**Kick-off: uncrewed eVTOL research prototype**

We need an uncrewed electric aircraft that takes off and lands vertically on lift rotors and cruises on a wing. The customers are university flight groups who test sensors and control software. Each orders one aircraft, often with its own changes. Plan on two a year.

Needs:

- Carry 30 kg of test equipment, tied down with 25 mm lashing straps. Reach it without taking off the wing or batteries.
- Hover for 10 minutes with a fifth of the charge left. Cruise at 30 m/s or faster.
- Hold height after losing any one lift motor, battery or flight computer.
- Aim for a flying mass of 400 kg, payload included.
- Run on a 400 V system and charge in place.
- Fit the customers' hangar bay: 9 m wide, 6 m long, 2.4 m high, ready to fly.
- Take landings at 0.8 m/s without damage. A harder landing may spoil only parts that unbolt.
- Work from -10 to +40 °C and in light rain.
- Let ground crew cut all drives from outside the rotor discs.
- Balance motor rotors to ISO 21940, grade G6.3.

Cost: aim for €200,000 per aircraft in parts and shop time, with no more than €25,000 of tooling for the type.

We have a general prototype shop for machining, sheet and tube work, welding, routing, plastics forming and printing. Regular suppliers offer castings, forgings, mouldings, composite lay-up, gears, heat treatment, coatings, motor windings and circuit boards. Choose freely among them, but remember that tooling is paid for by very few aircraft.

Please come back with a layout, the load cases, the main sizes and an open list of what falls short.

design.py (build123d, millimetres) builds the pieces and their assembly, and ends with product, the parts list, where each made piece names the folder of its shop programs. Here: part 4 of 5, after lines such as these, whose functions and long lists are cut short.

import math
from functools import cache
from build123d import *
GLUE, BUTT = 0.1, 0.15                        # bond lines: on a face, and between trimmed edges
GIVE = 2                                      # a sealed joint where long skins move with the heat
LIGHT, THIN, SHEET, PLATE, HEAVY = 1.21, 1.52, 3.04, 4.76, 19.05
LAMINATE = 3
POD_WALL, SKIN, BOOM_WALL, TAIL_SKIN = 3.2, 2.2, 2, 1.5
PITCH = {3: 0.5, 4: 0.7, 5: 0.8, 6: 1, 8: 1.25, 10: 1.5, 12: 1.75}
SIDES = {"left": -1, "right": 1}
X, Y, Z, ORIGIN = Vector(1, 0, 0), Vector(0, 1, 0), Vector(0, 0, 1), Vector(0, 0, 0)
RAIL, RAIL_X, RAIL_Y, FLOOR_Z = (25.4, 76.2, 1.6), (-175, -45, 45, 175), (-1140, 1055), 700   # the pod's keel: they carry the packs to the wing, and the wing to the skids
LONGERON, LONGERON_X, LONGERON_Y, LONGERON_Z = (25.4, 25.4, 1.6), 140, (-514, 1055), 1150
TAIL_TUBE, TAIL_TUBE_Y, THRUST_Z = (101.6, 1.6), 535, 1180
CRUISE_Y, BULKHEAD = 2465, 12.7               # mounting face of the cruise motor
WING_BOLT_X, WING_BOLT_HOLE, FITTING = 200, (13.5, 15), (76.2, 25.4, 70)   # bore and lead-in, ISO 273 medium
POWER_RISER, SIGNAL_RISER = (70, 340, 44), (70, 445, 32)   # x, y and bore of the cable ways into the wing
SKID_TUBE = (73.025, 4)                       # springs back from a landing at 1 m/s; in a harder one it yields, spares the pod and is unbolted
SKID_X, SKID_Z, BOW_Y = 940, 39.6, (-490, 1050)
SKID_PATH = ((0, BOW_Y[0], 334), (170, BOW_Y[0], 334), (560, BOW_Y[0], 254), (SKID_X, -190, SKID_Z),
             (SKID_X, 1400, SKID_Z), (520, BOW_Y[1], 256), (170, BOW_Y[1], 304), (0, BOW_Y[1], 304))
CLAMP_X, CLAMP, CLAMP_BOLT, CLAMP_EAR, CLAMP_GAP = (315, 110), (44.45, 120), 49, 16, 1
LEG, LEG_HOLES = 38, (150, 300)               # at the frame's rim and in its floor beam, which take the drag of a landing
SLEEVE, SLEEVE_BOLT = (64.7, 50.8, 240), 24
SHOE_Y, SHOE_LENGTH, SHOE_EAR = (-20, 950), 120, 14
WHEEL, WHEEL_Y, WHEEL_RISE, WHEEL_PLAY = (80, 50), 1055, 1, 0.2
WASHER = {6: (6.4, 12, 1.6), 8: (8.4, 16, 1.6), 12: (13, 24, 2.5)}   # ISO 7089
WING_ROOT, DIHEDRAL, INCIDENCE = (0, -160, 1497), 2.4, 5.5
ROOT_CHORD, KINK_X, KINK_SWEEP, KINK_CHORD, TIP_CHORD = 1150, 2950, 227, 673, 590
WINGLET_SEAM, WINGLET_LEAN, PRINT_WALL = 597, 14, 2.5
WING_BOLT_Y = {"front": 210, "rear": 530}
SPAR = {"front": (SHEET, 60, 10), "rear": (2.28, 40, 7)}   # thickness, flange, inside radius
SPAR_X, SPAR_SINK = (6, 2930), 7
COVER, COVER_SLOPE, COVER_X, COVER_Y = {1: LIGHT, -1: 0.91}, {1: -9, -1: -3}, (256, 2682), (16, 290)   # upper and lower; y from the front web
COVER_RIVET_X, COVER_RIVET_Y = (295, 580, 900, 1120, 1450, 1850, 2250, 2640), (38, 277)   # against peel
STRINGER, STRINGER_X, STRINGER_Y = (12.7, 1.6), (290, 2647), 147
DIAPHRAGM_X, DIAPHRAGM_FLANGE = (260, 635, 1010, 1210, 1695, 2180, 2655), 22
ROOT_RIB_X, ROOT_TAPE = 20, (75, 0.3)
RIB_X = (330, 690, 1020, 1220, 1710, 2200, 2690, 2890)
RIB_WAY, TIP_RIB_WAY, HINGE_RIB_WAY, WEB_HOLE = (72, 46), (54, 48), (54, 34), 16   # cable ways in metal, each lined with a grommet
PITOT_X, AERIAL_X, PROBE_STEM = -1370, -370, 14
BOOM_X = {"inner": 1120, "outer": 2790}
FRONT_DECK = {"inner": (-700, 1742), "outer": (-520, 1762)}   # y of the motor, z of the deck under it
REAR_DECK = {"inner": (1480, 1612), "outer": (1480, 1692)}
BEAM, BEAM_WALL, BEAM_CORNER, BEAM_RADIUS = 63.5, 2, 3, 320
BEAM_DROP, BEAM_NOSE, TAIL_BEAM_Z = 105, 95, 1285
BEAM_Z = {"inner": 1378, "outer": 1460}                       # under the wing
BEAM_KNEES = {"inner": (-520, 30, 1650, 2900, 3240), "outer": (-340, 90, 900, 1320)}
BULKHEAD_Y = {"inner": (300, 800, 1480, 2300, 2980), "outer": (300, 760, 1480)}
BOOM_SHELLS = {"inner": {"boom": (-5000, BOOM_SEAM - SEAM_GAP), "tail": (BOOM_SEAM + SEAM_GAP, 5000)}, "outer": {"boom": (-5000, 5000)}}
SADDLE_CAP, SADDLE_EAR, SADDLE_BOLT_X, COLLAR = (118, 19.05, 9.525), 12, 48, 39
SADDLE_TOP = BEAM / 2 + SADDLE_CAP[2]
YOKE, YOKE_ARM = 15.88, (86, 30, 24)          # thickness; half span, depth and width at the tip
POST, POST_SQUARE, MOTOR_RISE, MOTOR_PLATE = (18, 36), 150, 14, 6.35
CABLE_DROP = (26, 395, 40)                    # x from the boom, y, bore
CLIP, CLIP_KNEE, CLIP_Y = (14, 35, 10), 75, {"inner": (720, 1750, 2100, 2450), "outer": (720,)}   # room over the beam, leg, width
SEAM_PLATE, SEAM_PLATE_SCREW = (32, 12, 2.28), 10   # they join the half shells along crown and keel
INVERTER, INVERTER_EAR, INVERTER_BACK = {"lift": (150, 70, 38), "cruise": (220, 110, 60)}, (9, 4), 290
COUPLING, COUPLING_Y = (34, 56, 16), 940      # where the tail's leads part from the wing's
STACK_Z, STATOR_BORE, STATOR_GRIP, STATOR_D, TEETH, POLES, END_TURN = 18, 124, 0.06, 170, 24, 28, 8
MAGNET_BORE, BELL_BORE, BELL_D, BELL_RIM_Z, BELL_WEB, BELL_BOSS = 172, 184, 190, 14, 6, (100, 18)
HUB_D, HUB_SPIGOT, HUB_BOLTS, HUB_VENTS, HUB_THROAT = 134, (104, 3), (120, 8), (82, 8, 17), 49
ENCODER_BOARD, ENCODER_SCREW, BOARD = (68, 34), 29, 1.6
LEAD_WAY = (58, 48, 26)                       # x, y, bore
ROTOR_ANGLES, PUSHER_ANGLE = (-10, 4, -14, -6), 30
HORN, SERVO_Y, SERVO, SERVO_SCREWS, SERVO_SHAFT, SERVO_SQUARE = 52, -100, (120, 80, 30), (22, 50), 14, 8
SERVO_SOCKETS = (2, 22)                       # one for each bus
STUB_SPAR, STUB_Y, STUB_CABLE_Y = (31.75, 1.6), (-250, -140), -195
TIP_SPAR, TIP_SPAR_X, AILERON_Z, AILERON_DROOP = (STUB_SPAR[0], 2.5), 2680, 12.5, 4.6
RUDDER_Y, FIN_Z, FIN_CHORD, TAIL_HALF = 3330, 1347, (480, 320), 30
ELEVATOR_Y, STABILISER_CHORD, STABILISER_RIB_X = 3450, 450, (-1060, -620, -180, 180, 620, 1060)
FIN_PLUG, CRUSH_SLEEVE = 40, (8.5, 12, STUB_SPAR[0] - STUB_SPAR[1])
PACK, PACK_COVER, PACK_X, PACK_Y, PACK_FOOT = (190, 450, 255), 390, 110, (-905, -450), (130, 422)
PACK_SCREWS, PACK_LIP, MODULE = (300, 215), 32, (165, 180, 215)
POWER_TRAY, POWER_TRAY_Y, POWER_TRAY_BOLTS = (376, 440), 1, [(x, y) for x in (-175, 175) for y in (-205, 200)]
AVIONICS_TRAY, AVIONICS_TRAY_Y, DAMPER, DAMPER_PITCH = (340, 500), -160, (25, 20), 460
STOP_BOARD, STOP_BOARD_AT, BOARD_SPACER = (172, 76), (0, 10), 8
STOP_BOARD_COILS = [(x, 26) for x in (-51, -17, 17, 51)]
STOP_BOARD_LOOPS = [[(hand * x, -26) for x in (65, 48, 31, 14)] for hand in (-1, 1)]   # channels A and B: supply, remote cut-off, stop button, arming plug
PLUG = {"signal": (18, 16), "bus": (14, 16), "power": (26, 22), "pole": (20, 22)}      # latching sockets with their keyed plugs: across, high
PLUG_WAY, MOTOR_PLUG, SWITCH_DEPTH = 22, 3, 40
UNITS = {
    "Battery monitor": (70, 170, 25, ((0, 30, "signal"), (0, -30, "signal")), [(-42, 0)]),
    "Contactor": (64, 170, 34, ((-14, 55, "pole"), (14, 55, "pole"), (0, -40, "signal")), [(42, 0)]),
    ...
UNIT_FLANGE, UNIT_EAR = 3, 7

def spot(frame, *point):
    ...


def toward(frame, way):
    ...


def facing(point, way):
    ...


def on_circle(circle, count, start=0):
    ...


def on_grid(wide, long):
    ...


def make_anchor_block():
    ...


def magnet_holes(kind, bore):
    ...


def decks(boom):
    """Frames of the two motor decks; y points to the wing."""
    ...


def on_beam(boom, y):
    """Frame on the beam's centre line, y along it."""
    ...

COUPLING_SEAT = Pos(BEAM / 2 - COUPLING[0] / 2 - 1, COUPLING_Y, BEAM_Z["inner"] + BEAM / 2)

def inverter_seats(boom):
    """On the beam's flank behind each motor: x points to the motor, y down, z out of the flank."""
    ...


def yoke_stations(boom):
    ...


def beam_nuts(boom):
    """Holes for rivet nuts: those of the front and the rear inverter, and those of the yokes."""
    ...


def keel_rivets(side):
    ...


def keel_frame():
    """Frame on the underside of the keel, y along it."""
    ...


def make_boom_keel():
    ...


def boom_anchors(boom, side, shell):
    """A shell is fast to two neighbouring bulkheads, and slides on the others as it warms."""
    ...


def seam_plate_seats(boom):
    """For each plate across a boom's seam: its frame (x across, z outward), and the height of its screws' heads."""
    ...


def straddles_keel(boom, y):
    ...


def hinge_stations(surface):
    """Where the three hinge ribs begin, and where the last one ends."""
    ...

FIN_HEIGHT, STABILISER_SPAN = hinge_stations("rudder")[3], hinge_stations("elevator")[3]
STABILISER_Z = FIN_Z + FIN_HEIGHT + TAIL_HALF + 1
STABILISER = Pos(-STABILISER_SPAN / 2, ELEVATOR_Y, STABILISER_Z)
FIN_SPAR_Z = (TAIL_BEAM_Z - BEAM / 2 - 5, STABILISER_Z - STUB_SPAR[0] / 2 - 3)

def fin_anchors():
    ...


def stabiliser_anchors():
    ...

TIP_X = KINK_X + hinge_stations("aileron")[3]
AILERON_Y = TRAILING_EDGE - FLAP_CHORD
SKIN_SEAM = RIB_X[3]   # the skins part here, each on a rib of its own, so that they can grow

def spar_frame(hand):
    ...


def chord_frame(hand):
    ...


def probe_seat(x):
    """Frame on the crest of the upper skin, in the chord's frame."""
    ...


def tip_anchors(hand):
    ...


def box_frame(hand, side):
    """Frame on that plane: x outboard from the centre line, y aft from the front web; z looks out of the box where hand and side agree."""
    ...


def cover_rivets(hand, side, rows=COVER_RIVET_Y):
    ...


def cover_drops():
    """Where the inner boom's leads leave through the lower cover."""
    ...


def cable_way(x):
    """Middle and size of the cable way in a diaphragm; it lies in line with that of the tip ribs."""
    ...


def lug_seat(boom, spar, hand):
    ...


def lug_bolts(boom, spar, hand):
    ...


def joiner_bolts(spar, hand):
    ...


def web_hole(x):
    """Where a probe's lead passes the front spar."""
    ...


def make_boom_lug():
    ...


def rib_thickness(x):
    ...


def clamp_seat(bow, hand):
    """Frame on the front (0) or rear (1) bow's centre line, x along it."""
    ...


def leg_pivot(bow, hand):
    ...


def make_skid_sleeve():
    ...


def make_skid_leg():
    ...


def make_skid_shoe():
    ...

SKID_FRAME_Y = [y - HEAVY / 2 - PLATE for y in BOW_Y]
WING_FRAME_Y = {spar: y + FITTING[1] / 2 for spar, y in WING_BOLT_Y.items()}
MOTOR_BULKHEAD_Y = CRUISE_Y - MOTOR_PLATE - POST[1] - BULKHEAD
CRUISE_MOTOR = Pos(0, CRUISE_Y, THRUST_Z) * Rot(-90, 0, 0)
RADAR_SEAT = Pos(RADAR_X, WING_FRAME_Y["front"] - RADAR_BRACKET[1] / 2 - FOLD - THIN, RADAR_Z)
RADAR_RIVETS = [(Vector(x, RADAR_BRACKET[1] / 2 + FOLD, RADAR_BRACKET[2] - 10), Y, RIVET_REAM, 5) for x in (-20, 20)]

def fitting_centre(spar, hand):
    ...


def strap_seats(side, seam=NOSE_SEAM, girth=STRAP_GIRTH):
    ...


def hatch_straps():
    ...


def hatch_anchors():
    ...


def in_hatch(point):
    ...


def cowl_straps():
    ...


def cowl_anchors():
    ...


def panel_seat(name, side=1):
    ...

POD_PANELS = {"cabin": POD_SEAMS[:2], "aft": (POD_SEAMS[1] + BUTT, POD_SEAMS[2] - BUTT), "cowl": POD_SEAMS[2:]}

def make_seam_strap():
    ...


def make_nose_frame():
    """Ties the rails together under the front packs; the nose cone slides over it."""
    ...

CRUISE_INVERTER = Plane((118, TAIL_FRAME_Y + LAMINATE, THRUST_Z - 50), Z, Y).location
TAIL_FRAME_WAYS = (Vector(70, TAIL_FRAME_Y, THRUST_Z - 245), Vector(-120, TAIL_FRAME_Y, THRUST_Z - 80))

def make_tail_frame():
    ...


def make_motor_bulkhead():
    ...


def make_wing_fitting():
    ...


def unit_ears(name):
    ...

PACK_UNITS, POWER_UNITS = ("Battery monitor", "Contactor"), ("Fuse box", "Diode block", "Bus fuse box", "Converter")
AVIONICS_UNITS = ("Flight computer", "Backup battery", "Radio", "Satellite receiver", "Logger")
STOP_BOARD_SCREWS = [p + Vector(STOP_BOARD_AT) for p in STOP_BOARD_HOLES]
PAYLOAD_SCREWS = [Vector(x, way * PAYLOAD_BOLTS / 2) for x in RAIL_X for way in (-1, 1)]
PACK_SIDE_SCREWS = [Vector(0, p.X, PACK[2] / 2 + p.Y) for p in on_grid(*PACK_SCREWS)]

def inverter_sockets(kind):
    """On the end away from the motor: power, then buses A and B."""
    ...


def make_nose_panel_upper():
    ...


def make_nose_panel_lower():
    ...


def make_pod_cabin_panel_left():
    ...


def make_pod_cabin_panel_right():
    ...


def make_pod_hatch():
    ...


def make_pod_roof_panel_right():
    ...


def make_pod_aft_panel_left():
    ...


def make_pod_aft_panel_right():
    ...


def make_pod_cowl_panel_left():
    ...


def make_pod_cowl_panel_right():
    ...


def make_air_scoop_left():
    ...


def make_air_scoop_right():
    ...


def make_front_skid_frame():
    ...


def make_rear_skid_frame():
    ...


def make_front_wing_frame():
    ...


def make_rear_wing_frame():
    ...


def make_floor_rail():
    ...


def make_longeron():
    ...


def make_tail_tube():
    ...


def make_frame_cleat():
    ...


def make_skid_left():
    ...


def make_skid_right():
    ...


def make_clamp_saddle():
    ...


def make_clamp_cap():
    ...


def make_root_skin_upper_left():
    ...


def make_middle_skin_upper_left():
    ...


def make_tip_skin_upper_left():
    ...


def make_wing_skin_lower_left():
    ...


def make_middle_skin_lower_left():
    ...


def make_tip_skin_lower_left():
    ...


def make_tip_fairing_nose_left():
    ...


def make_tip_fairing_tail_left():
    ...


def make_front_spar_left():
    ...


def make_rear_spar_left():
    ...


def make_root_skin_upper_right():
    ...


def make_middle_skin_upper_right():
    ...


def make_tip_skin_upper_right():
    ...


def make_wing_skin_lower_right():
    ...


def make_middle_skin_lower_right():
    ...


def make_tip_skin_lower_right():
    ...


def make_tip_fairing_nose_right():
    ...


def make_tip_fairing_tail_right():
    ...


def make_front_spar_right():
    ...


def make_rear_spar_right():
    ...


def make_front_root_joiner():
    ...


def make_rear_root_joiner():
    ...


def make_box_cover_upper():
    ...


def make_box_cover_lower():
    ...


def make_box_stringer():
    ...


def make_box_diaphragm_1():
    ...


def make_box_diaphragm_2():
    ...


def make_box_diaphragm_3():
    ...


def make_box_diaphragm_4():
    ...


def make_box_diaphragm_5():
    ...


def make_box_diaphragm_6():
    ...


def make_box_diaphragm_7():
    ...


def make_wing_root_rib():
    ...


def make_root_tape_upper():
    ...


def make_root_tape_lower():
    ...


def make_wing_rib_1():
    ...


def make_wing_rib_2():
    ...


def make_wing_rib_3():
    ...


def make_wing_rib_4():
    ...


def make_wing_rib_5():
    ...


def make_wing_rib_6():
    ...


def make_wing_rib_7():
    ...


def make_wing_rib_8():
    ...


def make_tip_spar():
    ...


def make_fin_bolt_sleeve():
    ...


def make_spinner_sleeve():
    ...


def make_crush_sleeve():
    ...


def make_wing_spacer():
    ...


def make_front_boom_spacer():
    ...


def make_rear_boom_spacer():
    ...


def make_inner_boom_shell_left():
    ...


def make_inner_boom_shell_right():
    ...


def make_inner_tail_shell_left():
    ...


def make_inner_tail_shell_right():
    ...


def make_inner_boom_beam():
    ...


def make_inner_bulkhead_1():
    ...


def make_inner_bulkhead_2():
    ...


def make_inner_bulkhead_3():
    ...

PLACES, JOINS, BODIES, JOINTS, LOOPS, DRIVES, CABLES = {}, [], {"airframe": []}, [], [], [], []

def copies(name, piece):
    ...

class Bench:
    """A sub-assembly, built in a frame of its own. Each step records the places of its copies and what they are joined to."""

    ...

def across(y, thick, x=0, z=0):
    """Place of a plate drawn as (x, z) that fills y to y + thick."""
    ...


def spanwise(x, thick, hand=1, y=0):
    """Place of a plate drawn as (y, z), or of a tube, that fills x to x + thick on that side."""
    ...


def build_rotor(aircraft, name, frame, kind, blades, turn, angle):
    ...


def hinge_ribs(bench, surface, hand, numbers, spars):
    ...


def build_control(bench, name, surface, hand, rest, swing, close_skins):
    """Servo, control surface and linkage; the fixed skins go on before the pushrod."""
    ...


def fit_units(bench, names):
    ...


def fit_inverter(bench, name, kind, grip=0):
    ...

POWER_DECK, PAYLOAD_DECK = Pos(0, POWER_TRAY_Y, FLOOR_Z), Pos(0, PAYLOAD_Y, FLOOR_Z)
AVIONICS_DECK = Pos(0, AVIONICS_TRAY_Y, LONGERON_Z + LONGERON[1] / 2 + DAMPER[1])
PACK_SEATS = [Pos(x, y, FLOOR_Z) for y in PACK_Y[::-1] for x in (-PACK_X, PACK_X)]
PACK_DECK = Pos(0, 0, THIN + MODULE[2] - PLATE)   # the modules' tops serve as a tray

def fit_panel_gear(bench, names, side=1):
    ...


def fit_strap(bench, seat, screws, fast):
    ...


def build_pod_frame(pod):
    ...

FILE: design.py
def build_pod(pod):
    rear_skid, rear_wing, front_wing, front_skid, tail_frame, bulkhead = build_pod_frame(pod)
    pod.anchors(cowl_anchors(), [bulkhead])
    pod.anchors(hatch_anchors(), [front_skid, front_wing, rear_wing])
    for y, way in ((MOTOR_BULKHEAD_Y, Y), (MOTOR_BULKHEAD_Y + BULKHEAD, -Y)):
        pod.put("Lead grommet", [facing((LEAD_WAY[0], y, THRUST_Z - LEAD_WAY[1]), way)], -way, 20, glue=[bulkhead])
    fit_inverter(pod.at(CRUISE_INVERTER), "Cruise inverter", "cruise", grip=INVERTER_EAR[1] + LAMINATE)
    radar, shelf, ears = pod.at(RADAR_SEAT), Bench(RADAR_SEAT), unit_ears("Height radar")
    bracket = shelf.put("Radar bracket")
    shelf.put("Clinch nut M4", [facing(ear, -Z) for ear in ears], -Z, 10, press=bracket)
    radar.take("radar bracket", shelf, -Y, 40)
    radar.rivets(RADAR_RIVETS, bracket + [front_wing])
    radar.put("Height radar", [Pos(0, 0, THIN)])
    radar.screws("M4x8", [ear + Z * (THIN + UNIT_FLANGE) for ear in ears], Z)

    power = Bench(POWER_DECK)
    power.put("Power tray")
    fit_units(power, POWER_UNITS)
    pod.take("power tray", power, Z, 200)
    pod.at(POWER_DECK).screws("M6x16", [(x, y, PLATE) for x, y in POWER_TRAY_BOLTS], Z, reach=100)
    pod.put("Payload tray", [PAYLOAD_DECK])
    pod.at(PAYLOAD_DECK).screws("M6x16", [p + Z * SHEET for p in PAYLOAD_SCREWS], Z)
    avionics, deck, feet = Bench(AVIONICS_DECK), pod.at(AVIONICS_DECK), on_grid(2 * LONGERON_X, DAMPER_PITCH)
    avionics.put("Avionics tray")
    fit_units(avionics, AVIONICS_UNITS)
    avionics.put("Board spacer", [Pos(p + Z * PLATE) for p in STOP_BOARD_SCREWS])
    avionics.put("Stop board", [Pos(*STOP_BOARD_AT, PLATE + BOARD_SPACER)])
    avionics.screws("M4x16", [p + Z * (PLATE + BOARD_SPACER + BOARD) for p in STOP_BOARD_SCREWS], Z)
    deck.put("Damper", [Pos(p - Z * DAMPER[1]) for p in feet])
    pod.take("avionics tray", avionics, Z, 200)
    deck.screws("M6x12", [p + Z * PLATE for p in feet], Z)

    seats = {"cabin": [front_skid, front_wing, rear_wing], "aft": [rear_wing, rear_skid, tail_frame], "cowl": [bulkhead]}
    for word, side in SIDES.items():
        half, panels = Bench(Pos(side * BUTT / 2, 0, 0)), []
        for panel in list(POD_PANELS)[:2 if side > 0 else 3]:
            panels += half.put(f"Pod {panel} panel {word}", way=Y, glue=panels[-1:] + seats[panel])
            seats[panel] += panels[-1:] * (side < 0)
        if side > 0:
            half.put("Pod roof panel right", way=-Y, glue=panels[-1:] + seats["cabin"])
            for seat, screws in cowl_straps():
                fit_strap(half, seat, screws, 0)
            for seat, screws in hatch_straps():
                fit_strap(half, seat, screws, in_hatch(spot(seat, screws[0])))
        for seat, screws in strap_seats(side):
            if not in_hatch(seat.position):
                fit_strap(half, seat, screws, 1)
        half.put(f"Air scoop {word}", way=X * side, glue=panels[1:2])
        fit_panel_gear(half, ["Static port"] + ["Master switch", "Charge socket", "Whip aerial"] * (side > 0), side)
        pod.take(f"pod half {word}", half, X * side, 480)
    cowl = pod.at(Pos(BUTT / 2, 0, 0))   # unscrews for the cruise inverter and the motor's plugs
    cowl.put("Pod cowl panel right", way=X, travel=260)
    cowl.skin_screws(cowl_anchors())
    for seat, screws in cowl_straps():
        cowl.at(seat).screws("M4x10", screws[1:], Z, head="Button screw")


def close_pod(aircraft):
    """The hatch, 1100 by 580, opens on payload, fuses, computers, pack screws and wing bolts; the nose comes off only to change a pack."""
    hatch = Bench(Pos(BUTT / 2, 0, 0))
    hatch.put("Pod hatch")
    for seat, screws in strap_seats(1):
        if in_hatch(seat.position):
            fit_strap(hatch, seat, screws, 1)
    site = aircraft.at(hatch.frame)
    site.take("hatch", hatch, X, 200)
    site.skin_screws(hatch_anchors())
    for seat, screws in hatch_straps():
        site.at(seat).screws("M4x10", [p for p in screws if in_hatch(spot(seat, p))], Z, head="Button screw")
    nose = Bench()
    lower = nose.at(Pos(0, 0, -BUTT / 2))
    chin = lower.put("Nose panel lower")
    fit_panel_gear(lower, ("Stop button", "Arming plug"))
    nose.put("Nose panel upper", [Pos(0, 0, BUTT / 2)], Z, glue=chin)
    aircraft.take("nose cone", nose, -Y, 620)
    for seat, screws in strap_seats(-1) + strap_seats(1):
        aircraft.at(seat).screws("M4x10", screws[:1], Z, head="Button screw")

def build_skids(aircraft):
    gear, radius = Bench(), SKID_TUBE[0] / 2
    gear.put("Skid left")
    gear.put("Skid sleeve", [Pos(SKID_PATH[end]) * spanwise(-SLEEVE[2] / 2, SLEEVE[2]) for end in (0, -1)], X, 130)
    gear.put("Skid right", way=X, travel=130)
    gear.screws("M8x85", [Vector(SKID_PATH[end]) + Vector(x, -radius, 0) for end in (0, -1) for x in (-SLEEVE_BOLT, SLEEVE_BOLT)], -Y, grip=2 * radius)
    for word, hand in SIDES.items():
        runner = gear.at(Pos(hand * SKID_X, 0, SKID_Z))
        runner.put("Skid shoe", [Pos(0, y, 0) for y in SHOE_Y], -Z)
        runner.screws("M6x90", [(hand * SKID_Z, y, 0) for y in SHOE_Y], X * hand, grip=2 * SKID_Z)
        washer, hub = WASHER[12][2], WHEEL[1] + 2 * WHEEL_PLAY
        for place, way in (("outer", X * hand), ("inner", X * -hand)):   # they roll on a hangar floor once a dolly lifts the front bow
            axle = runner.at(facing(Vector(0, WHEEL_Y, WHEEL_RISE) + way * radius, way))
            axle.put("Washer M12")
            axle.hinge(f"{word} {place} wheel", axle.put("Handling wheel", [Pos(0, 0, washer + WHEEL_PLAY)]), Z * WHEEL[1] / 2, Z)
            axle.put("Washer M12", [Pos(0, 0, washer + hub)])
        runner.screws("M12x200", [(hand * (radius + hub + 2 * washer), WHEEL_Y, WHEEL_RISE)], X * hand, grip=2 * (radius + hub + 2 * washer))
        for bow in (0, 1):
            clamp, pivot = gear.at(clamp_seat(bow, hand)), leg_pivot(bow, hand)
            clamp.put("Clamp saddle", [spanwise(-CLAMP[0] / 2, CLAMP[0])])
            clamp.put("Clamp cap", [Rot(180, 0, 0) * spanwise(-CLAMP[0] / 2, CLAMP[0])], -Z)
            clamp.screws("M8x35", [(0, y, -CLAMP_GAP - CLAMP_EAR) for y in (-CLAMP_BOLT, CLAMP_BOLT)], -Z)
            aircraft.put("Skid leg", [across(pivot.Y - HEAVY / 2, HEAVY, pivot.X, pivot.Z)], -Z, 340)
            aircraft.screws("M10x25", [pivot - Y * (HEAVY / 2 + PLATE) + Z * z for z in LEG_HOLES], -Y, then=[Z * 260, Y * -600] * bow)   # the rear ones by way of the hatch
    aircraft.take("skids", gear, -Z, 80)
    aircraft.screws("M12x60", [leg_pivot(bow, hand) - Y * (HEAVY + 21) / 2 for bow in (0, 1) for hand in (-1, 1)], -Y, grip=HEAVY + 21)


def aileron_frame(hand):
    return chord_frame(hand) * Pos(hand * KINK_X, AILERON_Y, AILERON_Z)


def fit_lugs(wing, boom, hand):
    for spar, way in (("front", Y), ("rear", -Y)):
        wing.put("Boom lug", [Pos(lug_seat(boom, spar, hand)) * across(-HEAVY / 2, HEAVY)], -way)
        wing.screws("M8x20", [p + way * (HEAVY / 2 + SPAR[spar][0]) for p in lug_bolts(boom, spar, hand)], way, reach=80)


def bolt_to_joiner(wing, spar, hand, way):
    wing.screws("M10x20", [p + way * (HEAVY / 2 + SPAR[spar][0]) for p in joiner_bolts(spar, hand)], way, reach=80)


def fit_diaphragms(box, hand, spar):
    diaphragms = []
    for number, x in enumerate(DIAPHRAGM_X, 1):
        place, (middle, way) = spanwise(x, DIAPHRAGM_FLANGE, hand), cable_way(x)
        diaphragms += box.put(f"Box diaphragm {number}", [place], Y, 80, glue=spar)
        box.put("Rib grommet" if way == RIB_WAY else "Hinge rib grommet", [place * Pos(middle)], -X, 8, glue=diaphragms[-1:])
    return diaphragms


def build_wing_box(wing, word, hand):
    box, covers = wing.at(spar_frame(hand)), []
    fit_lugs(wing, "inner", hand)
    for level, side in (("lower", -1), ("upper", 1)):   # the harness is laid and laced in the open box, before the upper cover goes on
        panel, out = Bench(box.frame * box_frame(hand, side)), hand * side
        covers += panel.put(f"Box cover {level}", [Pos(0, 0, GLUE if out > 0 else -GLUE - COVER[side])])
        panel.put("Box stringer", [Plane((STRINGER_X[out < 0], STRINGER_Y, 0), -Y, X * out).location], Z * -out, glue=covers[-1:])
        if side < 0:
            panel.put("Drop grommet", [facing(p + Z * out * GLUE, Z * out) for p in cover_drops()], Z * -out, 10, glue=covers[-1:])
        box.take(f"{word} {level} box cover", panel, Z * side, 60)
    return covers


def build_half_wing(wing, word, hand, spars, joiners):
    chord, tip, ribs = wing.at(chord_frame(hand)), wing.at(aileron_frame(hand)), []
    covers = build_wing_box(wing, word, hand)
    ribs += chord.put("Wing root rib", [spanwise(ROOT_RIB_X, LAMINATE, hand)], X * hand, SPAR_X[1], glue=joiners)
    for number, x in enumerate(RIB_X, 1):
        for at in [x - GIVE - LAMINATE] * (x == SKIN_SEAM) + [x]:
            ribs += chord.put(f"Wing rib {number}", [spanwise(at, rib_thickness(x), hand)], X * hand, SPAR_X[1] - at + 10, glue=spars + covers * (x < COVER_X[1]))
        if x > TIP_SPAR_X:
            chord.put("Tip rib grommet", [spanwise(x, SHEET, hand) * Pos(AILERON_Y + STUB_CABLE_Y, AILERON_Z)], -X, 10, glue=ribs[-1:])
        if x == RIB_X[-2]:
            fit_lugs(wing, "outer", hand)
    for cover, side in zip(covers, (-1, 1)):
        for spar, row in zip(spars, COVER_RIVET_Y):
            wing.at(spar_frame(hand)).rivets(cover_rivets(hand, side, [row]), [cover, spar])
    if hand < 0:
        leads = [web_hole(spot(chord.frame * probe_seat(x), ORIGIN).X) + Y * HEAVY / 2 for x in (PITOT_X, AERIAL_X)]
        wing.put("Spar grommet", [facing(p, Y) for p in leads], -Y, 10, glue=spars[:1])
    tubes = tip.put("Tip spar", [spanwise(TIP_SPAR_X - KINK_X, TIP_X - TIP_SPAR_X, hand, y) for y in STUB_Y], X * hand, 270, glue=ribs[-2:])
    tip_ribs, tip_skins = hinge_ribs(tip, "aileron", hand, (0, 1, 2), tubes), []

    def close_skins():
        chord.anchors(tip_anchors(hand), tip_ribs)
        tip_skins.extend(chord.put(f"Tip skin upper {word}", travel=90, glue=tip_ribs))
        chord.put(f"Tip skin lower {word}", way=-Z)   # unscrews for the servo
        chord.skin_screws(tip_anchors(hand))

    build_control(tip, f"{word} aileron", "aileron", hand, -AILERON_DROOP, 20, close_skins)
    for panel, name, x, seats in (("Root", "Whip aerial", AERIAL_X, ribs[:5]), ("Middle", "Pitot probe", PITOT_X, ribs[5:])):
        lower = chord.put(f"{'Wing' if panel == 'Root' else panel} skin lower {word}", way=-Z, travel=80, glue=seats)
        upper = Bench(chord.frame) if hand < 0 else chord
        upper.put(f"{panel} skin upper {word}", travel=140, glue=seats + lower)
        if hand < 0:
            upper.at(probe_seat(x)).put(name, [Pos(0, 0, GLUE)])
            upper.at(probe_seat(x)).put("Panel nut M14", [facing(Z * (-SKIN - 0.2), -Z)], -Z, 20)
            chord.take(f"skin with {name.lower()}", upper, Z, 140)
    end = [Pos(hand * (TIP_X + GLUE), 0, 0) * Rot(0, -hand * WINGLET_LEAN, 0)]
    nose = chord.put(f"Tip fairing nose {word}", end, X * hand, glue=tip_skins + tip_ribs[-1:])
    chord.put(f"Tip fairing tail {word}", end, X * hand, glue=tip_skins + tip_ribs[-1:] + nose)


def build_wing(aircraft):
    wing, spars = Bench(), {}
    joiners = wing.put("Front root joiner", [across(WING_BOLT_Y["front"] - HEAVY / 2, HEAVY)])
    for word, hand in SIDES.items():
        front = wing.put(f"Front spar {word}", [spar_frame(hand)], Y)
        bolt_to_joiner(wing, "front", hand, Y)
        spars[hand] = front + wing.put(f"Rear spar {word}", [spar_frame(hand)], Y, glue=fit_diaphragms(wing.at(spar_frame(hand)), hand, front))
    joiners += wing.put("Rear root joiner", [across(WING_BOLT_Y["rear"] - HEAVY / 2, HEAVY)], Y)
    for hand in SIDES.values():
        bolt_to_joiner(wing, "rear", hand, -Y)
    for word, hand in SIDES.items():
        build_half_wing(wing, word, hand, spars[hand], joiners)
    for level, skin, way in (("upper", "Root", Z), ("lower", "Wing", -Z)):
        wing.put(f"Root tape {level}", way=toward(Rot(-INCIDENCE, 0, 0), way), travel=140, glue=[f"{skin} skin {level} {word}-1" for word in SIDES])
    centres = [fitting_centre(spar, hand) for spar in ("rear", "front") for hand in (-1, 1)]
    for number, p in enumerate(centres, 1):   # bonded on a mandrel, in line with its fitting
        aircraft.put("Wing spacer", [Pos(p + Z * FITTING[2] / 2)], glue=[f"Wing fitting-{number}"])
    aircraft.take("wing", wing, Z, 160)
    heads = [p - Z * (FITTING[2] / 2 + WASHER[12][2]) for p in centres]   # in sight and reach through the hatch, as are the harness's plugs
    aircraft.put("Washer M12", [Pos(p) for p in heads], -Z, 20)
    aircraft.screws("M12x140", heads, -Z, reach=200)


def fin_frame(x):
    return Pos(x, RUDDER_Y, FIN_Z) * Rot(0, -90, 0)


def tail_skins(bench, bonded, screwed, ribs, seats):
    """One skin is bonded; the other unscrews for the servo."""
    bench.anchors(seats, ribs)
    bench.put(bonded, way=-Z, glue=ribs)
    bench.put(screwed)
    bench.skin_screws(seats)


def build_boom(aircraft, boom, word, hand):
    bench, label = Bench(Pos(hand * BOOM_X[boom], 0, 0)), boom.capitalize()
    beam, plates = bench.put(f"{label} boom beam"), []
    for holes in beam_nuts(boom):
        bench.rivet_nuts(holes, beam[0])
    bench.put("Boom saddle", [across(y - HEAVY / 2, HEAVY, z=BEAM_Z[boom]) for y in WING_BOLT_Y.values()], -Z, 80, glue=beam)
    caps = bench.put("Saddle cap", [Pos(0, y, BEAM_Z[boom] + SADDLE_TOP - SADDLE_CAP[2] / 2) for y in WING_BOLT_Y.values()], glue=beam)
    for (y, z), stations in zip((FRONT_DECK[boom], REAR_DECK[boom]), yoke_stations(boom)):
        level = on_beam(boom, y).position.Z
        bench.put("Tall motor yoke" if z - level > BEAM_DROP + 1 else "Motor yoke", [across(at - YOKE / 2, YOKE, z=level) for at in stations], -Z, 260, glue=beam)
        bench.screws("M6x20", [(0, at, level - COLLAR - 2) for at in stations], -Z)
    if boom == "inner":
        keel = bench.put("Boom keel", [keel_frame()], -Z, 100, glue=beam)
        for side in SIDES.values():
            bench.rivets(keel_rivets(side), keel + beam)
    for number, y in enumerate(BULKHEAD_Y[boom], 1):
        way, seat = (Z, keel) if straddles_keel(boom, y) else (-Z, beam)
        plates += bench.put(f"{label} bulkhead {number}", [across(y, LAMINATE)], way, 280, glue=seat)
    plates += bench.put("Boom nose bulkhead", [across(FRONT_DECK[boom][0], LAMINATE, z=FRONT_DECK[boom][1] - FRONT_DECK["inner"][1])], -Z, 160, glue=beam)
    for seat in inverter_seats(boom):
        fit_inverter(bench.at(seat), "Inverter", "lift")
    bench.put("Cable clip", [on_beam(boom, y) for y in (BEAM_KNEES[boom][1] - CLIP_KNEE, *CLIP_Y[boom])], glue=beam)
    if boom == "inner":
        bench.put("Tail coupling", [COUPLING_SEAT], glue=beam)
        tubes = bench.put("Fin spar", [Pos(0, RUDDER_Y + y, FIN_SPAR_Z[0]) for y in STUB_Y], travel=80, glue=beam)
        bolts = [Vector(0, RUDDER_Y + y, TAIL_BEAM_Z) for y in STUB_Y]
        bench.put("Fin bolt sleeve", [facing(p - X * BEAM / 2, X) for p in bolts], X, BEAM + 5, glue=beam)
        for way in (-X, X):
            bench.put("Washer M6", [facing(p + way * BEAM / 2, way) for p in bolts], way, 10)
        bench.screws("M6x80", [p - X * (BEAM / 2 + WASHER[6][2]) for p in bolts], -X, grip=BEAM + 2 * WASHER[6][2])
        for tube, y in zip(tubes, STUB_Y):
            bench.put("Fin plug", [Pos(0, RUDDER_Y + y, FIN_SPAR_Z[1])], glue=[tube])
        fin = bench.at(fin_frame(0))
        ribs = hinge_ribs(fin, "rudder", 1, (0, 1, 2), tubes)
        build_control(fin, f"{word} rudder", "rudder", 1, 0, 25, lambda: tail_skins(fin, "Fin skin right", "Fin skin left", ribs, fin_anchors()))
    for side in SIDES.values():
        for first, shell in enumerate(BOOM_SHELLS[boom]):
            bench.anchors(boom_anchors(boom, side, shell), plates[first:first + 2])
    site = aircraft.at(bench.frame)
    for cap, (spar, y) in zip(caps, WING_BOLT_Y.items()):
        bench.put(f"{spar.capitalize()} boom spacer", [Pos(x, y, BEAM_Z[boom] + SADDLE_TOP) for x in (-SADDLE_BOLT_X, SADDLE_BOLT_X)], glue=[cap])
    site.take(f"{word} {boom} boom", bench, -Z, 260)
    for spar, y in WING_BOLT_Y.items():
        site.screws({"front": "M10x100", "rear": "M10x80"}[spar], [(x, y, BEAM_Z[boom] + BEAM / 2 - SADDLE_EAR) for x in (-SADDLE_BOLT_X, SADDLE_BOLT_X)], -Z)
    close_boom(site, boom, hand)


def close_boom(site, boom, hand):
    """The wing's leads are first clipped along the open beam and plugged in. Each half shell unscrews again, and slides off past the posts."""
    for word, side in SIDES.items():
        half, away = site.at(Pos(side * BUTT / 2, 0, 0)), X * 110 * side + Vector(0, -3, -6.5) * (side != hand)   # the inboard one dips under the wing
        for shell in reversed(BOOM_SHELLS[boom]):
            half.put(f"{boom.capitalize()} {shell} shell {word}", way=X * side, travel=30, then=[away])
            half.skin_screws(boom_anchors(boom, side, shell))
        for frame, head in seam_plate_seats(boom):
            if side < 0:
                site.at(frame).put("Seam plate", [Pos(0, 0, -SEAM_PLATE[2])], X, 60)
            site.at(frame).screws("M4x8", [(side * SEAM_PLATE_SCREW, 0, head)], Z, head="Button screw")


def build_stabiliser(aircraft):
    bench = Bench(STABILISER)
    spars = bench.put("Stabiliser spar", [spanwise(0, STABILISER_SPAN, y=RUDDER_Y - ELEVATOR_Y + y) for y in STUB_Y])
    ribs = hinge_ribs(bench, "elevator", 1, (0,), spars)
    for number, stations in ((1, STABILISER_RIB_X[:3]), (2, STABILISER_RIB_X[3:])):
        for x in stations:
            ribs += bench.put("Stabiliser rib", [spanwise(STABILISER_SPAN / 2 + x - LAMINATE / 2, LAMINATE)], X, STABILISER_SPAN / 2 - x + 10, glue=spars)
        ribs += hinge_ribs(bench, "elevator", 1, (number,), spars)

    def close_skins():
        bench.anchors(stabiliser_anchors(), ribs[3:6])
        lower = bench.put("Stabiliser skin lower", way=-Z, glue=ribs)
        bench.put("Stabiliser skin upper", glue=ribs[:4] + lower)
        bench.put("Stabiliser skin upper right", glue=ribs[5:] + lower)
        bench.put("Stabiliser cover")   # unscrews for the servo and its plugs
        bench.skin_screws(stabiliser_anchors())

    build_control(bench, "elevator", "elevator", 1, 0, 25, close_skins)
    for spar, y in zip(spars, STUB_Y):   # plugs cover the sawn ends and keep rain out of the spars
        for x, way in ((0, -X), (STABILISER_SPAN, X)):
            bench.put("Spar plug", [facing((x, RUDDER_Y - ELEVATOR_Y + y, 0), way)], way, 15, press=[spar])
    aircraft.take("stabiliser", bench, Z, 80)
    tops = [Vector(hand * BOOM_X["inner"], RUDDER_Y + y, STABILISER_Z + STUB_SPAR[0] / 2) for hand in (-1, 1) for y in STUB_Y]
    aircraft.put("Crush sleeve", [Pos(p - Z * CRUSH_SLEEVE[2]) for p in tops])
    aircraft.put("Washer M8", [Pos(p) for p in tops])
    aircraft.screws("M8x50", [p + Z * WASHER[8][2] for p in tops], Z)


def build_pack(aircraft, number, seat):
    pack, wall = Bench(seat), PACK[0] / 2
    tub, hood = pack.put("Pack tub"), Bench(seat)
    for bench, sheet, thick, holes in ((pack, tub, THIN, PACK_SIDE_SCREWS[::2]), (hood, hood.put("Pack cover"), LIGHT, PACK_SIDE_SCREWS[1::2])):
        for way in (-X, X):
            bench.put("Clinch nut M4", [facing(p + way * (wall - thick), -way) for p in holes], -way, 10, press=sheet)
    pack.put("Cell module", [Pos(ear + Z * THIN) for ear in unit_ears("Battery monitor")], glue=tub)
    fit_units(pack.at(PACK_DECK), PACK_UNITS)   # with the contactor open, every socket of the pack is dead
    pack.take(f"pack hood {number}", hood, Z, PACK[2] + 10)
    for way in (-X, X):
        pack.put("Pack side", [Plane(way * wall + Z * PACK[2] / 2, Y, way).location], way)
        pack.screws("M4x6", [p + way * (wall + LIGHT) for p in PACK_SIDE_SCREWS], way, head="Button screw")
    aircraft.steps += [{"group": f"pack {number}", "steps": pack.steps}, {"put": [f"@pack {number}"], "path": [[0, 0, 2], [0, RAIL_Y[0] - seat.position.Y - PACK[1], 0]]}]
    aircraft.at(seat).screws("M6x16", [p + Z * THIN for p in on_grid(*PACK_FOOT)], Z)


BOOMS = (("outer", "left", -1), ("inner", "left", -1), ("inner", "right", 1), ("outer", "right", 1))


def build_aircraft():
    aircraft = Bench()
    build_pod(aircraft)
    build_skids(aircraft)
    build_wing(aircraft)
    for boom in BOOMS:
        build_boom(aircraft, *boom)
    build_stabiliser(aircraft)
    for number, (boom, word, hand) in enumerate(BOOMS):
        turn = (-1) ** number   # the two rotors of a boom turn alike, so diagonal opposites, which share a pack, cancel each other's torque
        for row, deck in zip(("front", "rear"), decks(boom)):
            build_rotor(aircraft, f"{row} {word} {boom} rotor", Pos(hand * BOOM_X[boom], 0, MOTOR_RISE) * deck, "lift",
                        "Lift propeller CCW" if turn > 0 else "Lift propeller CW", turn, ROTOR_ANGLES[number] * (row == "front"))
    build_rotor(aircraft, "pusher", CRUISE_MOTOR, "cruise", "Cruise propeller", -1, PUSHER_ANGLE)
    for number, seat in enumerate(PACK_SEATS, 1):
        build_pack(aircraft, number, seat)
    close_pod(aircraft)
    return aircraft.steps


# ================================================================ wiring
POWER, POLE, PHASE, SIGNAL, SENSOR = (11, "orange rubber"), (11, "orange rubber"), (6, "red rubber"), (5, "black rubber"), (3, "grey rubber")
CHARGE, THERMISTOR = (6, "orange rubber"), (2, "white rubber")
CRUISE_PHASE, TREFOIL = (9, "red rubber"), 11   # the pusher's leads pass their grommets on a circle of this size
ROOF_LANE = THRUST_Z + 132   # leads run aft over the tail tube
# Lanes in the wing's cable way: aft and up from its middle.
POWER_LANES = {"inner": ((-6, -5), (6, -5)), "outer": ((-6, 7), (6, 7))}
SIGNAL_LANES = {"inner A": (-8, -15), "rudder": (-15, -15), "outer A": (-15, 7), "pitot": (-21, 1), "aerial": (-28, 0), "outer B": (15, 7), "aileron": (19, 0),
                "elevator": (14, -15), "inner B": (6, -15)}


def cable(kind, *points):
    """A cable along straight runs, bent at 3.2 diameters or more."""
    points = [Vector(p) for p in points]
    ways = [(b - a).normalized() for a, b in zip(points, points[1:])]
    stops = [(points[0], ways[0])]
    for corner, way_in, way_out in zip(points[1:], ways, ways[1:]):
        reach = max(2, 3.2 * kind[0] * math.tan(math.radians(way_in.get_angle(way_out)) / 2))
        stops += [(corner - way_in * reach, way_in), (corner + way_out * reach, way_out)]
    stops.append((points[-1], ways[-1]))
    CABLES.append({"d": kind[0], "finish": kind[1], "through": [["airframe", tuple(p), tuple(way)] for p, way in stops]})


def socket(name, copy, number):
    deck = PACK_SEATS[copy] * PACK_DECK if name in PACK_UNITS else POWER_DECK if name in POWER_UNITS else AVIONICS_DECK
    _, _, high, sockets, places = UNITS[name]
    x, y, plug = sockets[number]
    return spot(deck, Vector(places[copy % len(places)]) + Vector(x, y, PLATE + high + PLUG[plug][1]))


def at_height(point, z):
    return Vector(point.X, point.Y, z)


def jumper(kind, a, b, z):
    cable(kind, a, at_height(a, z), at_height(b, z), b)


def wire_motor(motor, inverter, kind):
    """Three phases and the thermistor's pair from the winding, and the encoder's lead, down through the plate, over the yoke and on to the inverter."""
    end, bearing, lift = INVERTER[kind][0] / 2 + MOTOR_PLUG, math.degrees(math.atan2(LEAD_WAY[1], LEAD_WAY[0])), kind == "lift"
    trefoil, straight = on_circle(TREFOIL, 3, bearing - 120), 25 if lift else 40
    for lane in (-1, 0, 1):
        lead = Vector(math.hypot(*LEAD_WAY[:2]), 0).rotate(Axis.Z, bearing + 5.5 * lane) if lift else Vector(LEAD_WAY[:2]) + trefoil[lane]
        run = [lead + Z * (STACK_Z - END_TURN - 2)] + ([lead - Z * 35, (46 - 7 * lane, 115, -46)] if lift else [lead - Z * 160])
        cable(PHASE if lift else CRUISE_PHASE, *(spot(motor, p) for p in run), *(spot(inverter, x, (-20 if lift else 20) * lane, 21) for x in (end + straight, end)))
    lead = Vector(HUB_D / 2 + 12, 0).rotate(Axis.Z, bearing + (2.75 if lift else 5.5))
    run = [lead + Z * (STACK_Z - END_TURN - 2)] + ([lead - Z * 24, (56, 115, -40)] if lift else [lead - Z * 176])
    cable(THERMISTOR, *(spot(motor, p) for p in run), *(spot(inverter, x, -29, 26) for x in (end + 25, end)))
    x, y = LEAD_WAY[0] * 0.9, LEAD_WAY[1] * 0.9
    run = [(0, ENCODER_BOARD[1] / 2, -6.6), (0, 34, -9.5), (x - 25, y, -9.5), (x, y, -9.5)] + ([(x, y, -44), (38, 112, -56)] if lift else [(x, y, -130)])
    cable(SENSOR, *(spot(motor, p) for p in run), *(spot(inverter, x, -28, 10) for x in (end + straight, end)))


def into_inverter(seat, kind, number, run):
    """The last straight into one of an inverter's sockets."""
    at, plug = inverter_sockets(kind)[number]
    return [spot(seat, at - X * (PLUG[plug][1] + more)) for more in (run, 0)]


def to_servo(frame, surface, hand, lane):
    """From the cable way in the ribs, past the rear spar, to the servo's socket."""
    back, y, over = hinge_stations(surface)[1] - SERVO[0] - PLUG["bus"][1], SERVO_Y + SERVO_SOCKETS[1], 21
    return [spot(frame, hand * x, y, z) for x, y, z in ((back - 140, lane, 0), (back - 110, lane + 18, over), (back - 60, SERVO_Y - 10, over), (back - 25, y, 0), (back, y, 0))]


def to_elevator_servo(hand, bus):
    """Along the stabiliser from one fin, and over or under its rear spar inside the servo bay."""
    lane, back, y = RUDDER_Y + STUB_CABLE_Y - ELEVATOR_Y, hinge_stations("elevator")[1] - SERVO[0] - PLUG["bus"][1], SERVO_Y + SERVO_SOCKETS[bus]
    turn, over = back - 22, 21 * -hand
    run = [(STABILISER_SPAN / 2 + hand * BOOM_X["inner"], lane, 0), (turn, lane, 0), (turn, lane + 30, over), (turn, lane + 85, over), (turn, y - 25, over / 3), (turn, y, 0), (back, y, 0)]
    return [spot(STABILISER, p) for p in run]


def up_into_wing(hand, riser, shift, z, lane):
    foot = Vector(hand * (riser[0] + shift.X), riser[1] + shift.Y, z)
    return [foot, at_height(foot, in_wing(hand, riser[0], *lane).Z), in_wing(hand, DIAPHRAGM_X[0] - 30, *lane)]


def signal_trunk(start, hand, name):
    """From a socket on the avionics tray, between the power leads and up into that half of the wing."""
    shift = on_circle(19, len(SIGNAL_LANES), -90)[list(SIGNAL_LANES).index(name)]
    start, z = start + shift * (0.5 * (name != "aerial")), socket("Flight computer", 0, 0).Z + 42 + shift.Y
    return [start, at_height(start, z), Vector(hand * (32 + shift.X), POWER_RISER[1] + 30, z), *up_into_wing(hand, SIGNAL_RISER, shift, z, SIGNAL_LANES[name])]


def in_wing(hand, x, dy=0, dz=0):
    """A point on the cable way between the spars."""
    return Vector(hand * x, CABLE_DROP[1] + dy, spot(aileron_frame(1), x - KINK_X, STUB_CABLE_Y, 0).Z + dz)


def wire_boom(number, boom, hand):
    x, lane_z = hand * BOOM_X[boom], BEAM_Z[boom] + SADDLE_TOP + 6.2
    seats, trunks = [Pos(x, 0, 0) * seat for seat in inverter_seats(boom)], [socket("Flight computer", bus, hand > 0) for bus in (0, 1)]

    def drop(side, lane, early=0):
        """Down through the right (1) or left (-1) hole over the boom."""
        top = in_wing(hand, BOOM_X[boom] + hand * side * CABLE_DROP[0] - early, *lane)
        return [top, at_height(top, lane_z - 6)]

    def along(lane, *stations):
        return [spot(on_beam(boom, y), x + lane, 0, BEAM / 2 + 7) for y in stations]

    def to_inverter(end, lane, plug):
        """Over the saddle and along the beam, then down its flank into the inverter."""
        seat, knee, lane = seats[end], BEAM_KNEES[boom][1], lane * (1 - 2 * end)
        run = [Vector(x + lane, y, lane_z) for y in ((270, knee + 60) if end == 0 else (490, 570))]
        run += along(lane, knee - 40, knee - CLIP_KNEE - 14) if end == 0 else along(lane, 700, 830)
        at = inverter_sockets("lift")[plug][0]
        return run + [spot(seat, at.X - 130, -BEAM / 2 - 12, at.Z - 8), *into_inverter(seat, "lift", plug, 35)]

    for end, (deck, seat) in enumerate(zip(decks(boom), seats)):
        wire_motor(Pos(x, 0, MOTOR_RISE) * deck, seat, "lift")
        fuse, lane = socket("Fuse box", 3 - number if end else number, 2 + end), POWER_LANES[boom][end]   # one pack feeds two diagonally opposite rotors
        shift, name = Vector(7 if boom == "inner" else -7, lane[0] * 7 / 6), f"{boom} {'AB'[end]}"
        z = 1060 - 13 * end - 2 * shift.X
        cable(POWER, fuse, at_height(fuse, z), *up_into_wing(hand, POWER_RISER, shift, z, lane), *drop(1 - 2 * end, lane), *to_inverter(end, 22, 0))
        cable(SIGNAL, *signal_trunk(trunks[end], hand, name), *drop(1 - 2 * end, SIGNAL_LANES[name], 10 * (boom == "inner")), *to_inverter(end, 11, 1))
    cable(SIGNAL, *to_inverter(0, 3, 2)[::-1], *to_inverter(1, 3, 2))   # takes bus A on to the rear inverter, and bus B to the front one
    own = trunks[hand > 0]
    if boom == "outer":
        cable(SIGNAL, *signal_trunk(own, hand, "aileron"), *to_servo(aileron_frame(hand), "aileron", hand, STUB_CABLE_Y + SIGNAL_LANES["aileron"][0]))
        return
    for count, surface in enumerate(("elevator", "rudder")):
        ends = [spot(COUPLING_SEAT, x + (count - 0.5) * COUPLING[0] / 2, way * COUPLING[1] / 2, COUPLING[2] / 2) for way in (-1, 1)]
        lane, y, top = ends[0].X - x, RUDDER_Y + STUB_CABLE_Y + 6 * count, TAIL_BEAM_Z + BEAM / 2 + 5
        cable(SIGNAL, *signal_trunk(own, hand, surface), *drop(1, SIGNAL_LANES[surface]), *(Vector(x + lane, over, lane_z) for over in (490, 570)), *along(lane, 700), ends[0])
        run = [ends[1], *along(lane, 1640, 2890, 3000), *(Vector(x + 21 + 6 * count, RUDDER_Y + STUB_Y[0] + dy, top) for dy in (-25, 16)), Vector(x, y, top)]
        cable(SIGNAL, *run, *(to_servo(fin_frame(x), surface, 1, y - RUDDER_Y) if count else to_elevator_servo(hand, hand > 0)))


def behind_panel(name, run, side=1, depth=SWITCH_DEPTH, terminal=(0, 0)):
    return [spot(panel_seat(name, side), *terminal, GLUE - depth - more) for more in (0, run)]


def over_tray_edge(plug, z, y):
    """From a plug on the avionics tray, over its front edge and down to the height z."""
    high = socket("Backup battery", 0, 0).Z + 50 + y
    edge = Vector(plug.X, AVIONICS_TRAY_Y - AVIONICS_TRAY[1] / 2 - 22 - y, high)
    return [plug, at_height(plug, high), edge, at_height(edge, z)]


def wire_packs():
    for pack, channel in enumerate((0, 3, 1, 2)):
        top, (monitor, contactor) = PACK_SEATS[pack] * Pos(0, 0, THIN + MODULE[2]), (UNITS[name][4][0][0] for name in PACK_UNITS)
        for x in (monitor, contactor):   # flat braids: the modules are in series through the monitor's fuse, and their outer poles go to the contactor
            for way in (-1, 1):
                cable((5, "red rubber" if x * way > 0 else "black rubber"), *(spot(top, x, way * y, z) for y, z in ((140, 0), (140, 19), (UNITS["Contactor"][1] / 2, 19))))
        cable(SENSOR, spot(top, monitor + UNITS["Battery monitor"][0] / 2, 0, 12), spot(top, contactor - UNITS["Contactor"][0] / 2, 0, 12))   # the coil
        for pole in (0, 1):
            start = socket("Contactor", pack, pole)
            jumper(POLE, start, socket("Fuse box", channel, pole), start.Z + 40 + 30 * (pack > 1))
        jumper(POWER, socket("Fuse box", channel, 4), socket("Diode block", 0, channel), FLOOR_Z + 112)
        coil, data, charge = socket("Battery monitor", pack, 0), socket("Battery monitor", pack, 1), socket("Contactor", pack, 2)
        for end, start, z in ((coil, board_plug(STOP_BOARD_COILS[channel]), 1090), (data, socket("Flight computer", pack % 2, 3 + pack % 2) + Y * (4 - 8 * (pack > 1)), 1078)):
            run = over_tray_edge(start, z + 5 * (pack > 1), 6 * (pack > 1))
            cable(SENSOR, *run, at_height(end, run[-1].Z), end)
        inlet, z = behind_panel("Charge socket", 80, terminal=(6.5 * pack - 10, 0)), 1058 + 7 * (pack % 2)
        cable(CHARGE, *inlet, at_height(inlet[1], z), at_height(charge, z), charge)


def wire_cruise_drive():
    power_way, signal_way = TAIL_FRAME_WAYS
    for pole in (0, 1):
        jumper(POLE, socket("Diode block", 0, 4 + pole), socket("Bus fuse box", 0, pole), FLOOR_Z + 112)
        start, end = socket("Bus fuse box", 0, 2 + pole), into_inverter(CRUISE_INVERTER, "cruise", pole, 50)
        wall = [Vector(14 * pole - 260, y, FLOOR_Z + 112) for y in (260, WING_FRAME_Y["rear"] + 40)]   # along the left side, clear of the frame's tie and the payload
        cable(POLE, start, at_height(start, wall[0].Z), *wall, Vector(end[0].X, power_way.Y - 80, end[0].Z), *end)
    jumper(CHARGE, socket("Bus fuse box", 0, 4), socket("Converter", 0, 0), FLOOR_Z + 88)
    for bus in (0, 1):
        start, end, lane = socket("Flight computer", bus, 2), into_inverter(CRUISE_INVERTER, "cruise", 2 + bus, 30), X * (6 * bus - 3)
        cable(SIGNAL, start, at_height(start, ROOF_LANE), *(lane + Vector(0, y, ROOF_LANE) for y in (150, SKID_FRAME_Y[1] + 60)), lane + Vector(-100, 1250, THRUST_Z + 80),
              *(signal_way + lane + Y * y for y in (-60, 100 + 6 * bus)), Vector(end[0].X, signal_way.Y + 100 + 6 * bus, end[0].Z), *end)
    wire_motor(CRUISE_MOTOR, CRUISE_INVERTER, "cruise")


def wire_avionics():
    roof = socket("Backup battery", 0, 0).Z + 22
    for channel, hand in enumerate(SIDES.values()):
        to_computer, to_converter, to_board, to_switch = (socket("Backup battery", channel, k) for k in range(4))
        supply, relay, *panel = (board_plug(at) for at in STOP_BOARD_LOOPS[channel])
        start, side = socket("Converter", 0, 1 + channel), Vector(hand * (AVIONICS_TRAY[0] / 2 + 30), to_converter.Y, 1100)
        cable(SIGNAL, start, at_height(start, side.Z), side, at_height(side, roof), at_height(to_converter, roof), to_converter)
        jumper(SIGNAL, to_computer, socket("Flight computer", channel, 6 + channel), roof)
        jumper(SIGNAL, to_board, supply, roof)
        jumper(SENSOR, socket("Radio", channel, 0), relay, roof - 10)
        jumper(SENSOR, socket("Radio", channel, 1), socket("Flight computer", channel, 8), roof + 8)
        jumper(SENSOR, socket(("Satellite receiver", "Logger")[channel], 0, 0), socket("Flight computer", channel, 7 - channel), roof + 14)
        key = behind_panel("Master switch", 80, terminal=(4 * hand, 0))
        cable(SENSOR, *key, at_height(key[1], roof + 20), at_height(to_switch, roof + 20), to_switch)
        for plug, name in zip(panel, ("Stop button", "Arming plug")):
            end = behind_panel(name, 30, terminal=(4 * hand, 0))
            cable(SENSOR, *over_tray_edge(plug, 1102, 12), (plug.X, PACK_Y[0], 1102), (plug.X, RAIL_Y[0] - 20, 1020), *end[::-1])
        port, computer = behind_panel("Static port", 50, hand, 14), socket("Flight computer", channel, 5)
        cable(SENSOR, *port, (port[1].X, 140, port[1].Z), (hand * 200, 110, roof), at_height(computer, roof), computer)
    jumper(SENSOR, socket("Flight computer", 0, 4), socket("Flight computer", 1, 3), roof - 10)
    inlet, end = behind_panel("Charge socket", 110, terminal=(0, -8)), socket("Converter", 0, 3)
    cable(SIGNAL, *inlet, at_height(inlet[1], FLOOR_Z + 140), at_height(end, FLOOR_Z + 140), end)
    radar, computer = spot(RADAR_SEAT, 0, 0, THIN + UNITS["Height radar"][2] + PLUG["signal"][1]), socket("Flight computer", 0, 5) - Y * 5
    side = Vector(-POWER_TRAY[0] / 2 - 30, 60, radar.Z + 100)
    cable(SENSOR, radar, at_height(radar, side.Z), side, at_height(side, roof - 6), at_height(computer, roof - 6), computer)
    for x, name, start in ((PITOT_X, "pitot", socket("Flight computer", 0, 0)), (AERIAL_X, "aerial", socket("Radio", 0, 2))):
        stem = spot(chord_frame(-1) * probe_seat(x), 0, 0, -14)
        z = web_hole(stem.X).Z
        cable(SIGNAL, *signal_trunk(start, -1, name), in_wing(-1, -stem.X, *SIGNAL_LANES[name]), (stem.X, WING_BOLT_Y["front"] + 60, z), at_height(stem, z), stem)
    radio, stem = socket("Radio", 1, 2), behind_panel("Whip aerial", 40, depth=14)
    cable(SIGNAL, radio, at_height(radio, ROOF_LANE), (10, 150, ROOF_LANE), (10, SKID_FRAME_Y[1] + 60, ROOF_LANE), *stem[::-1])


def board_plug(at):
    return spot(AVIONICS_DECK, Vector(STOP_BOARD_AT) + Vector(*at, PLATE + BOARD_SPACER + BOARD))


def build_wiring():
    wire_packs()
    wire_cruise_drive()
    wire_avionics()
    for number, (boom, _, hand) in enumerate(BOOMS):
        wire_boom(number, boom, hand)
    return CABLES


# ================================================================ product
WHITE, BRIGHT, BLACK, GUNMETAL, CARBON = "white paint", "aluminium", "black anodised aluminium", "dark grey anodised aluminium", "dark grey plastic"


def made(name, material, finish, **more):
    return name, {"folder": name.lower().replace(" ", "_"), "material": material, "finish": finish, **more}


def bought(name, article, finish=None, grams=None, **more):
    return name, {"bought": article, **({"finish": finish, "grams": grams} if finish else {}), **more}


def thread(male, d, pitch, start, end):
    return {"male": male, "d": d, "pitch": pitch, "from": tuple(start), "to": tuple(end)}


def magnet_threads(kind):
    return [thread(False, 4, PITCH[4], at, at + way * (BELL_BORE - MAGNET_BORE) / 2) for at, way, _, _ in magnet_holes(kind, 4)]


def fasteners():
    standards = {"Screw": "ISO4762", "Button screw": "ISO7380", "Lock nut": "ISO7040"}
    return [bought(f"{kind} {size}", f"{standards[kind]} {size}") for kind, _, size in (name.rpartition(" ") for name in PLACES) if kind in standards]


def flight(turns, pusher=0, roll=0, pitch=0, yaw=0):
    rotors = {drive["joint"]: 360 * turns for drive in DRIVES if drive["joint"].endswith("rotor")}
    surfaces = {f"{word} {surface} servo": angle for word, hand in SIDES.items() for surface, angle in (("aileron", hand * roll), ("rudder", yaw))}
    return {**rotors, "pusher": 360 * pusher, **surfaces, "elevator servo": pitch}


if __name__ == "__main__":
    order = build_aircraft()
    assembly = Compound(children=[
        *copies("Nose panel upper", make_nose_panel_upper()),  # Nose panel upper
        *copies("Nose panel lower", make_nose_panel_lower()),  # Nose panel lower
        *copies("Pod cabin panel left", make_pod_cabin_panel_left()),  # Pod cabin panel left
        *copies("Pod cabin panel right", make_pod_cabin_panel_right()),  # Pod cabin panel right
        *copies("Pod hatch", make_pod_hatch()),  # Pod hatch
        *copies("Pod roof panel right", make_pod_roof_panel_right()),  # Pod roof panel right
        *copies("Pod aft panel left", make_pod_aft_panel_left()),  # Pod aft panel left
        *copies("Pod aft panel right", make_pod_aft_panel_right()),  # Pod aft panel right

        *copies("Pod cowl panel left", make_pod_cowl_panel_left()),  # Pod cowl panel left
        *copies("Pod cowl panel right", make_pod_cowl_panel_right()),  # Pod cowl panel right
        *copies("Air scoop left", make_air_scoop_left()),  # Air scoop left
        *copies("Air scoop right", make_air_scoop_right()),  # Air scoop right
        *copies("Anchor block", make_anchor_block()),  # Anchor block
        *copies("Seam strap", make_seam_strap()),  # Seam strap
        *copies("Nose frame", make_nose_frame()),  # Nose frame
        *copies("Tail frame", make_tail_frame()),  # Tail frame
        *copies("Front skid frame", make_front_skid_frame()),  # Front skid frame
        *copies("Rear skid frame", make_rear_skid_frame()),  # Rear skid frame
        *copies("Front wing frame", make_front_wing_frame()),  # Front wing frame
        *copies("Rear wing frame", make_rear_wing_frame()),  # Rear wing frame
        *copies("Motor bulkhead", make_motor_bulkhead()),  # Motor bulkhead
        *copies("Floor rail", make_floor_rail()),  # Floor rail
        *copies("Longeron", make_longeron()),  # Longeron
        *copies("Tail tube", make_tail_tube()),  # Tail tube
        *copies("Frame cleat", make_frame_cleat()),  # Frame cleat
        *copies("Wing fitting", make_wing_fitting()),  # Wing fitting
        *copies("Skid left", make_skid_left()),  # Skid left
        *copies("Skid right", make_skid_right()),  # Skid right
        *copies("Skid sleeve", make_skid_sleeve()),  # Skid sleeve
        *copies("Skid shoe", make_skid_shoe()),  # Skid shoe
        *copies("Clamp saddle", make_clamp_saddle()),  # Clamp saddle
        *copies("Clamp cap", make_clamp_cap()),  # Clamp cap
        *copies("Skid leg", make_skid_leg()),  # Skid leg
        *copies("Root skin upper left", make_root_skin_upper_left()),  # Root skin upper left
        *copies("Middle skin upper left", make_middle_skin_upper_left()),  # Middle skin upper left
        *copies("Tip skin upper left", make_tip_skin_upper_left()),  # Tip skin upper left
        *copies("Wing skin lower left", make_wing_skin_lower_left()),  # Wing skin lower left
        *copies("Middle skin lower left", make_middle_skin_lower_left()),  # Middle skin lower left
        *copies("Tip skin lower left", make_tip_skin_lower_left()),  # Tip skin lower left
        *copies("Tip fairing nose left", make_tip_fairing_nose_left()),  # Tip fairing nose left
        *copies("Tip fairing tail left", make_tip_fairing_tail_left()),  # Tip fairing tail left
        *copies("Front spar left", make_front_spar_left()),  # Front spar left
        *copies("Rear spar left", make_rear_spar_left()),  # Rear spar left
        *copies("Root skin upper right", make_root_skin_upper_right()),  # Root skin upper right
        *copies("Middle skin upper right", make_middle_skin_upper_right()),  # Middle skin upper right
        *copies("Tip skin upper right", make_tip_skin_upper_right()),  # Tip skin upper right
        *copies("Wing skin lower right", make_wing_skin_lower_right()),  # Wing skin lower right
        *copies("Middle skin lower right", make_middle_skin_lower_right()),  # Middle skin lower right
        *copies("Tip skin lower right", make_tip_skin_lower_right()),  # Tip skin lower right
        *copies("Tip fairing nose right", make_tip_fairing_nose_right()),  # Tip fairing nose right
        *copies("Tip fairing tail right", make_tip_fairing_tail_right()),  # Tip fairing tail right
        *copies("Front spar right", make_front_spar_right()),  # Front spar right
        *copies("Rear spar right", make_rear_spar_right()),  # Rear spar right
        *copies("Front root joiner", make_front_root_joiner()),  # Front root joiner
        *copies("Rear root joiner", make_rear_root_joiner()),  # Rear root joiner
        *copies("Box cover upper", make_box_cover_upper()),  # Box cover upper
        *copies("Box cover lower", make_box_cover_lower()),  # Box cover lower
        *copies("Box stringer", make_box_stringer()),  # Box stringer
        *copies("Box diaphragm 1", make_box_diaphragm_1()),  # Box diaphragm 1
        *copies("Box diaphragm 2", make_box_diaphragm_2()),  # Box diaphragm 2
        *copies("Box diaphragm 3", make_box_diaphragm_3()),  # Box diaphragm 3
        *copies("Box diaphragm 4", make_box_diaphragm_4()),  # Box diaphragm 4
        *copies("Box diaphragm 5", make_box_diaphragm_5()),  # Box diaphragm 5
        *copies("Box diaphragm 6", make_box_diaphragm_6()),  # Box diaphragm 6
        *copies("Box diaphragm 7", make_box_diaphragm_7()),  # Box diaphragm 7
        *copies("Wing root rib", make_wing_root_rib()),  # Wing root rib
        *copies("Root tape upper", make_root_tape_upper()),  # Root tape upper
        *copies("Root tape lower", make_root_tape_lower()),  # Root tape lower
        *copies("Wing rib 1", make_wing_rib_1()),  # Wing rib 1
        *copies("Wing rib 2", make_wing_rib_2()),  # Wing rib 2
        *copies("Wing rib 3", make_wing_rib_3()),  # Wing rib 3
        *copies("Wing rib 4", make_wing_rib_4()),  # Wing rib 4
        *copies("Wing rib 5", make_wing_rib_5()),  # Wing rib 5
        *copies("Wing rib 6", make_wing_rib_6()),  # Wing rib 6
        *copies("Wing rib 7", make_wing_rib_7()),  # Wing rib 7
        *copies("Wing rib 8", make_wing_rib_8()),  # Wing rib 8
        *copies("Boom lug", make_boom_lug()),  # Boom lug
        *copies("Tip spar", make_tip_spar()),  # Tip spar
        *copies("Crush sleeve", make_crush_sleeve()),  # Crush sleeve
        *copies("Fin bolt sleeve", make_fin_bolt_sleeve()),  # Fin bolt sleeve
        *copies("Spinner sleeve", make_spinner_sleeve()),  # Spinner sleeve
        *copies("Wing spacer", make_wing_spacer()),  # Wing spacer
        *copies("Front boom spacer", make_front_boom_spacer()),  # Front boom spacer
        *copies("Rear boom spacer", make_rear_boom_spacer()),  # Rear boom spacer
        *copies("Inner boom shell left", make_inner_boom_shell_left()),  # Inner boom shell left
        *copies("Inner boom shell right", make_inner_boom_shell_right()),  # Inner boom shell right
        *copies("Inner tail shell left", make_inner_tail_shell_left()),  # Inner tail shell left
        *copies("Inner tail shell right", make_inner_tail_shell_right()),  # Inner tail shell right
        *copies("Inner boom beam", make_inner_boom_beam()),  # Inner boom beam
        *copies("Boom keel", make_boom_keel()),  # Boom keel
        *copies("Inner bulkhead 1", make_inner_bulkhead_1()),  # Inner bulkhead 1
        *copies("Inner bulkhead 2", make_inner_bulkhead_2()),  # Inner bulkhead 2
        *copies("Inner bulkhead 3", make_inner_bulkhead_3()),  # Inner bulkhead 3
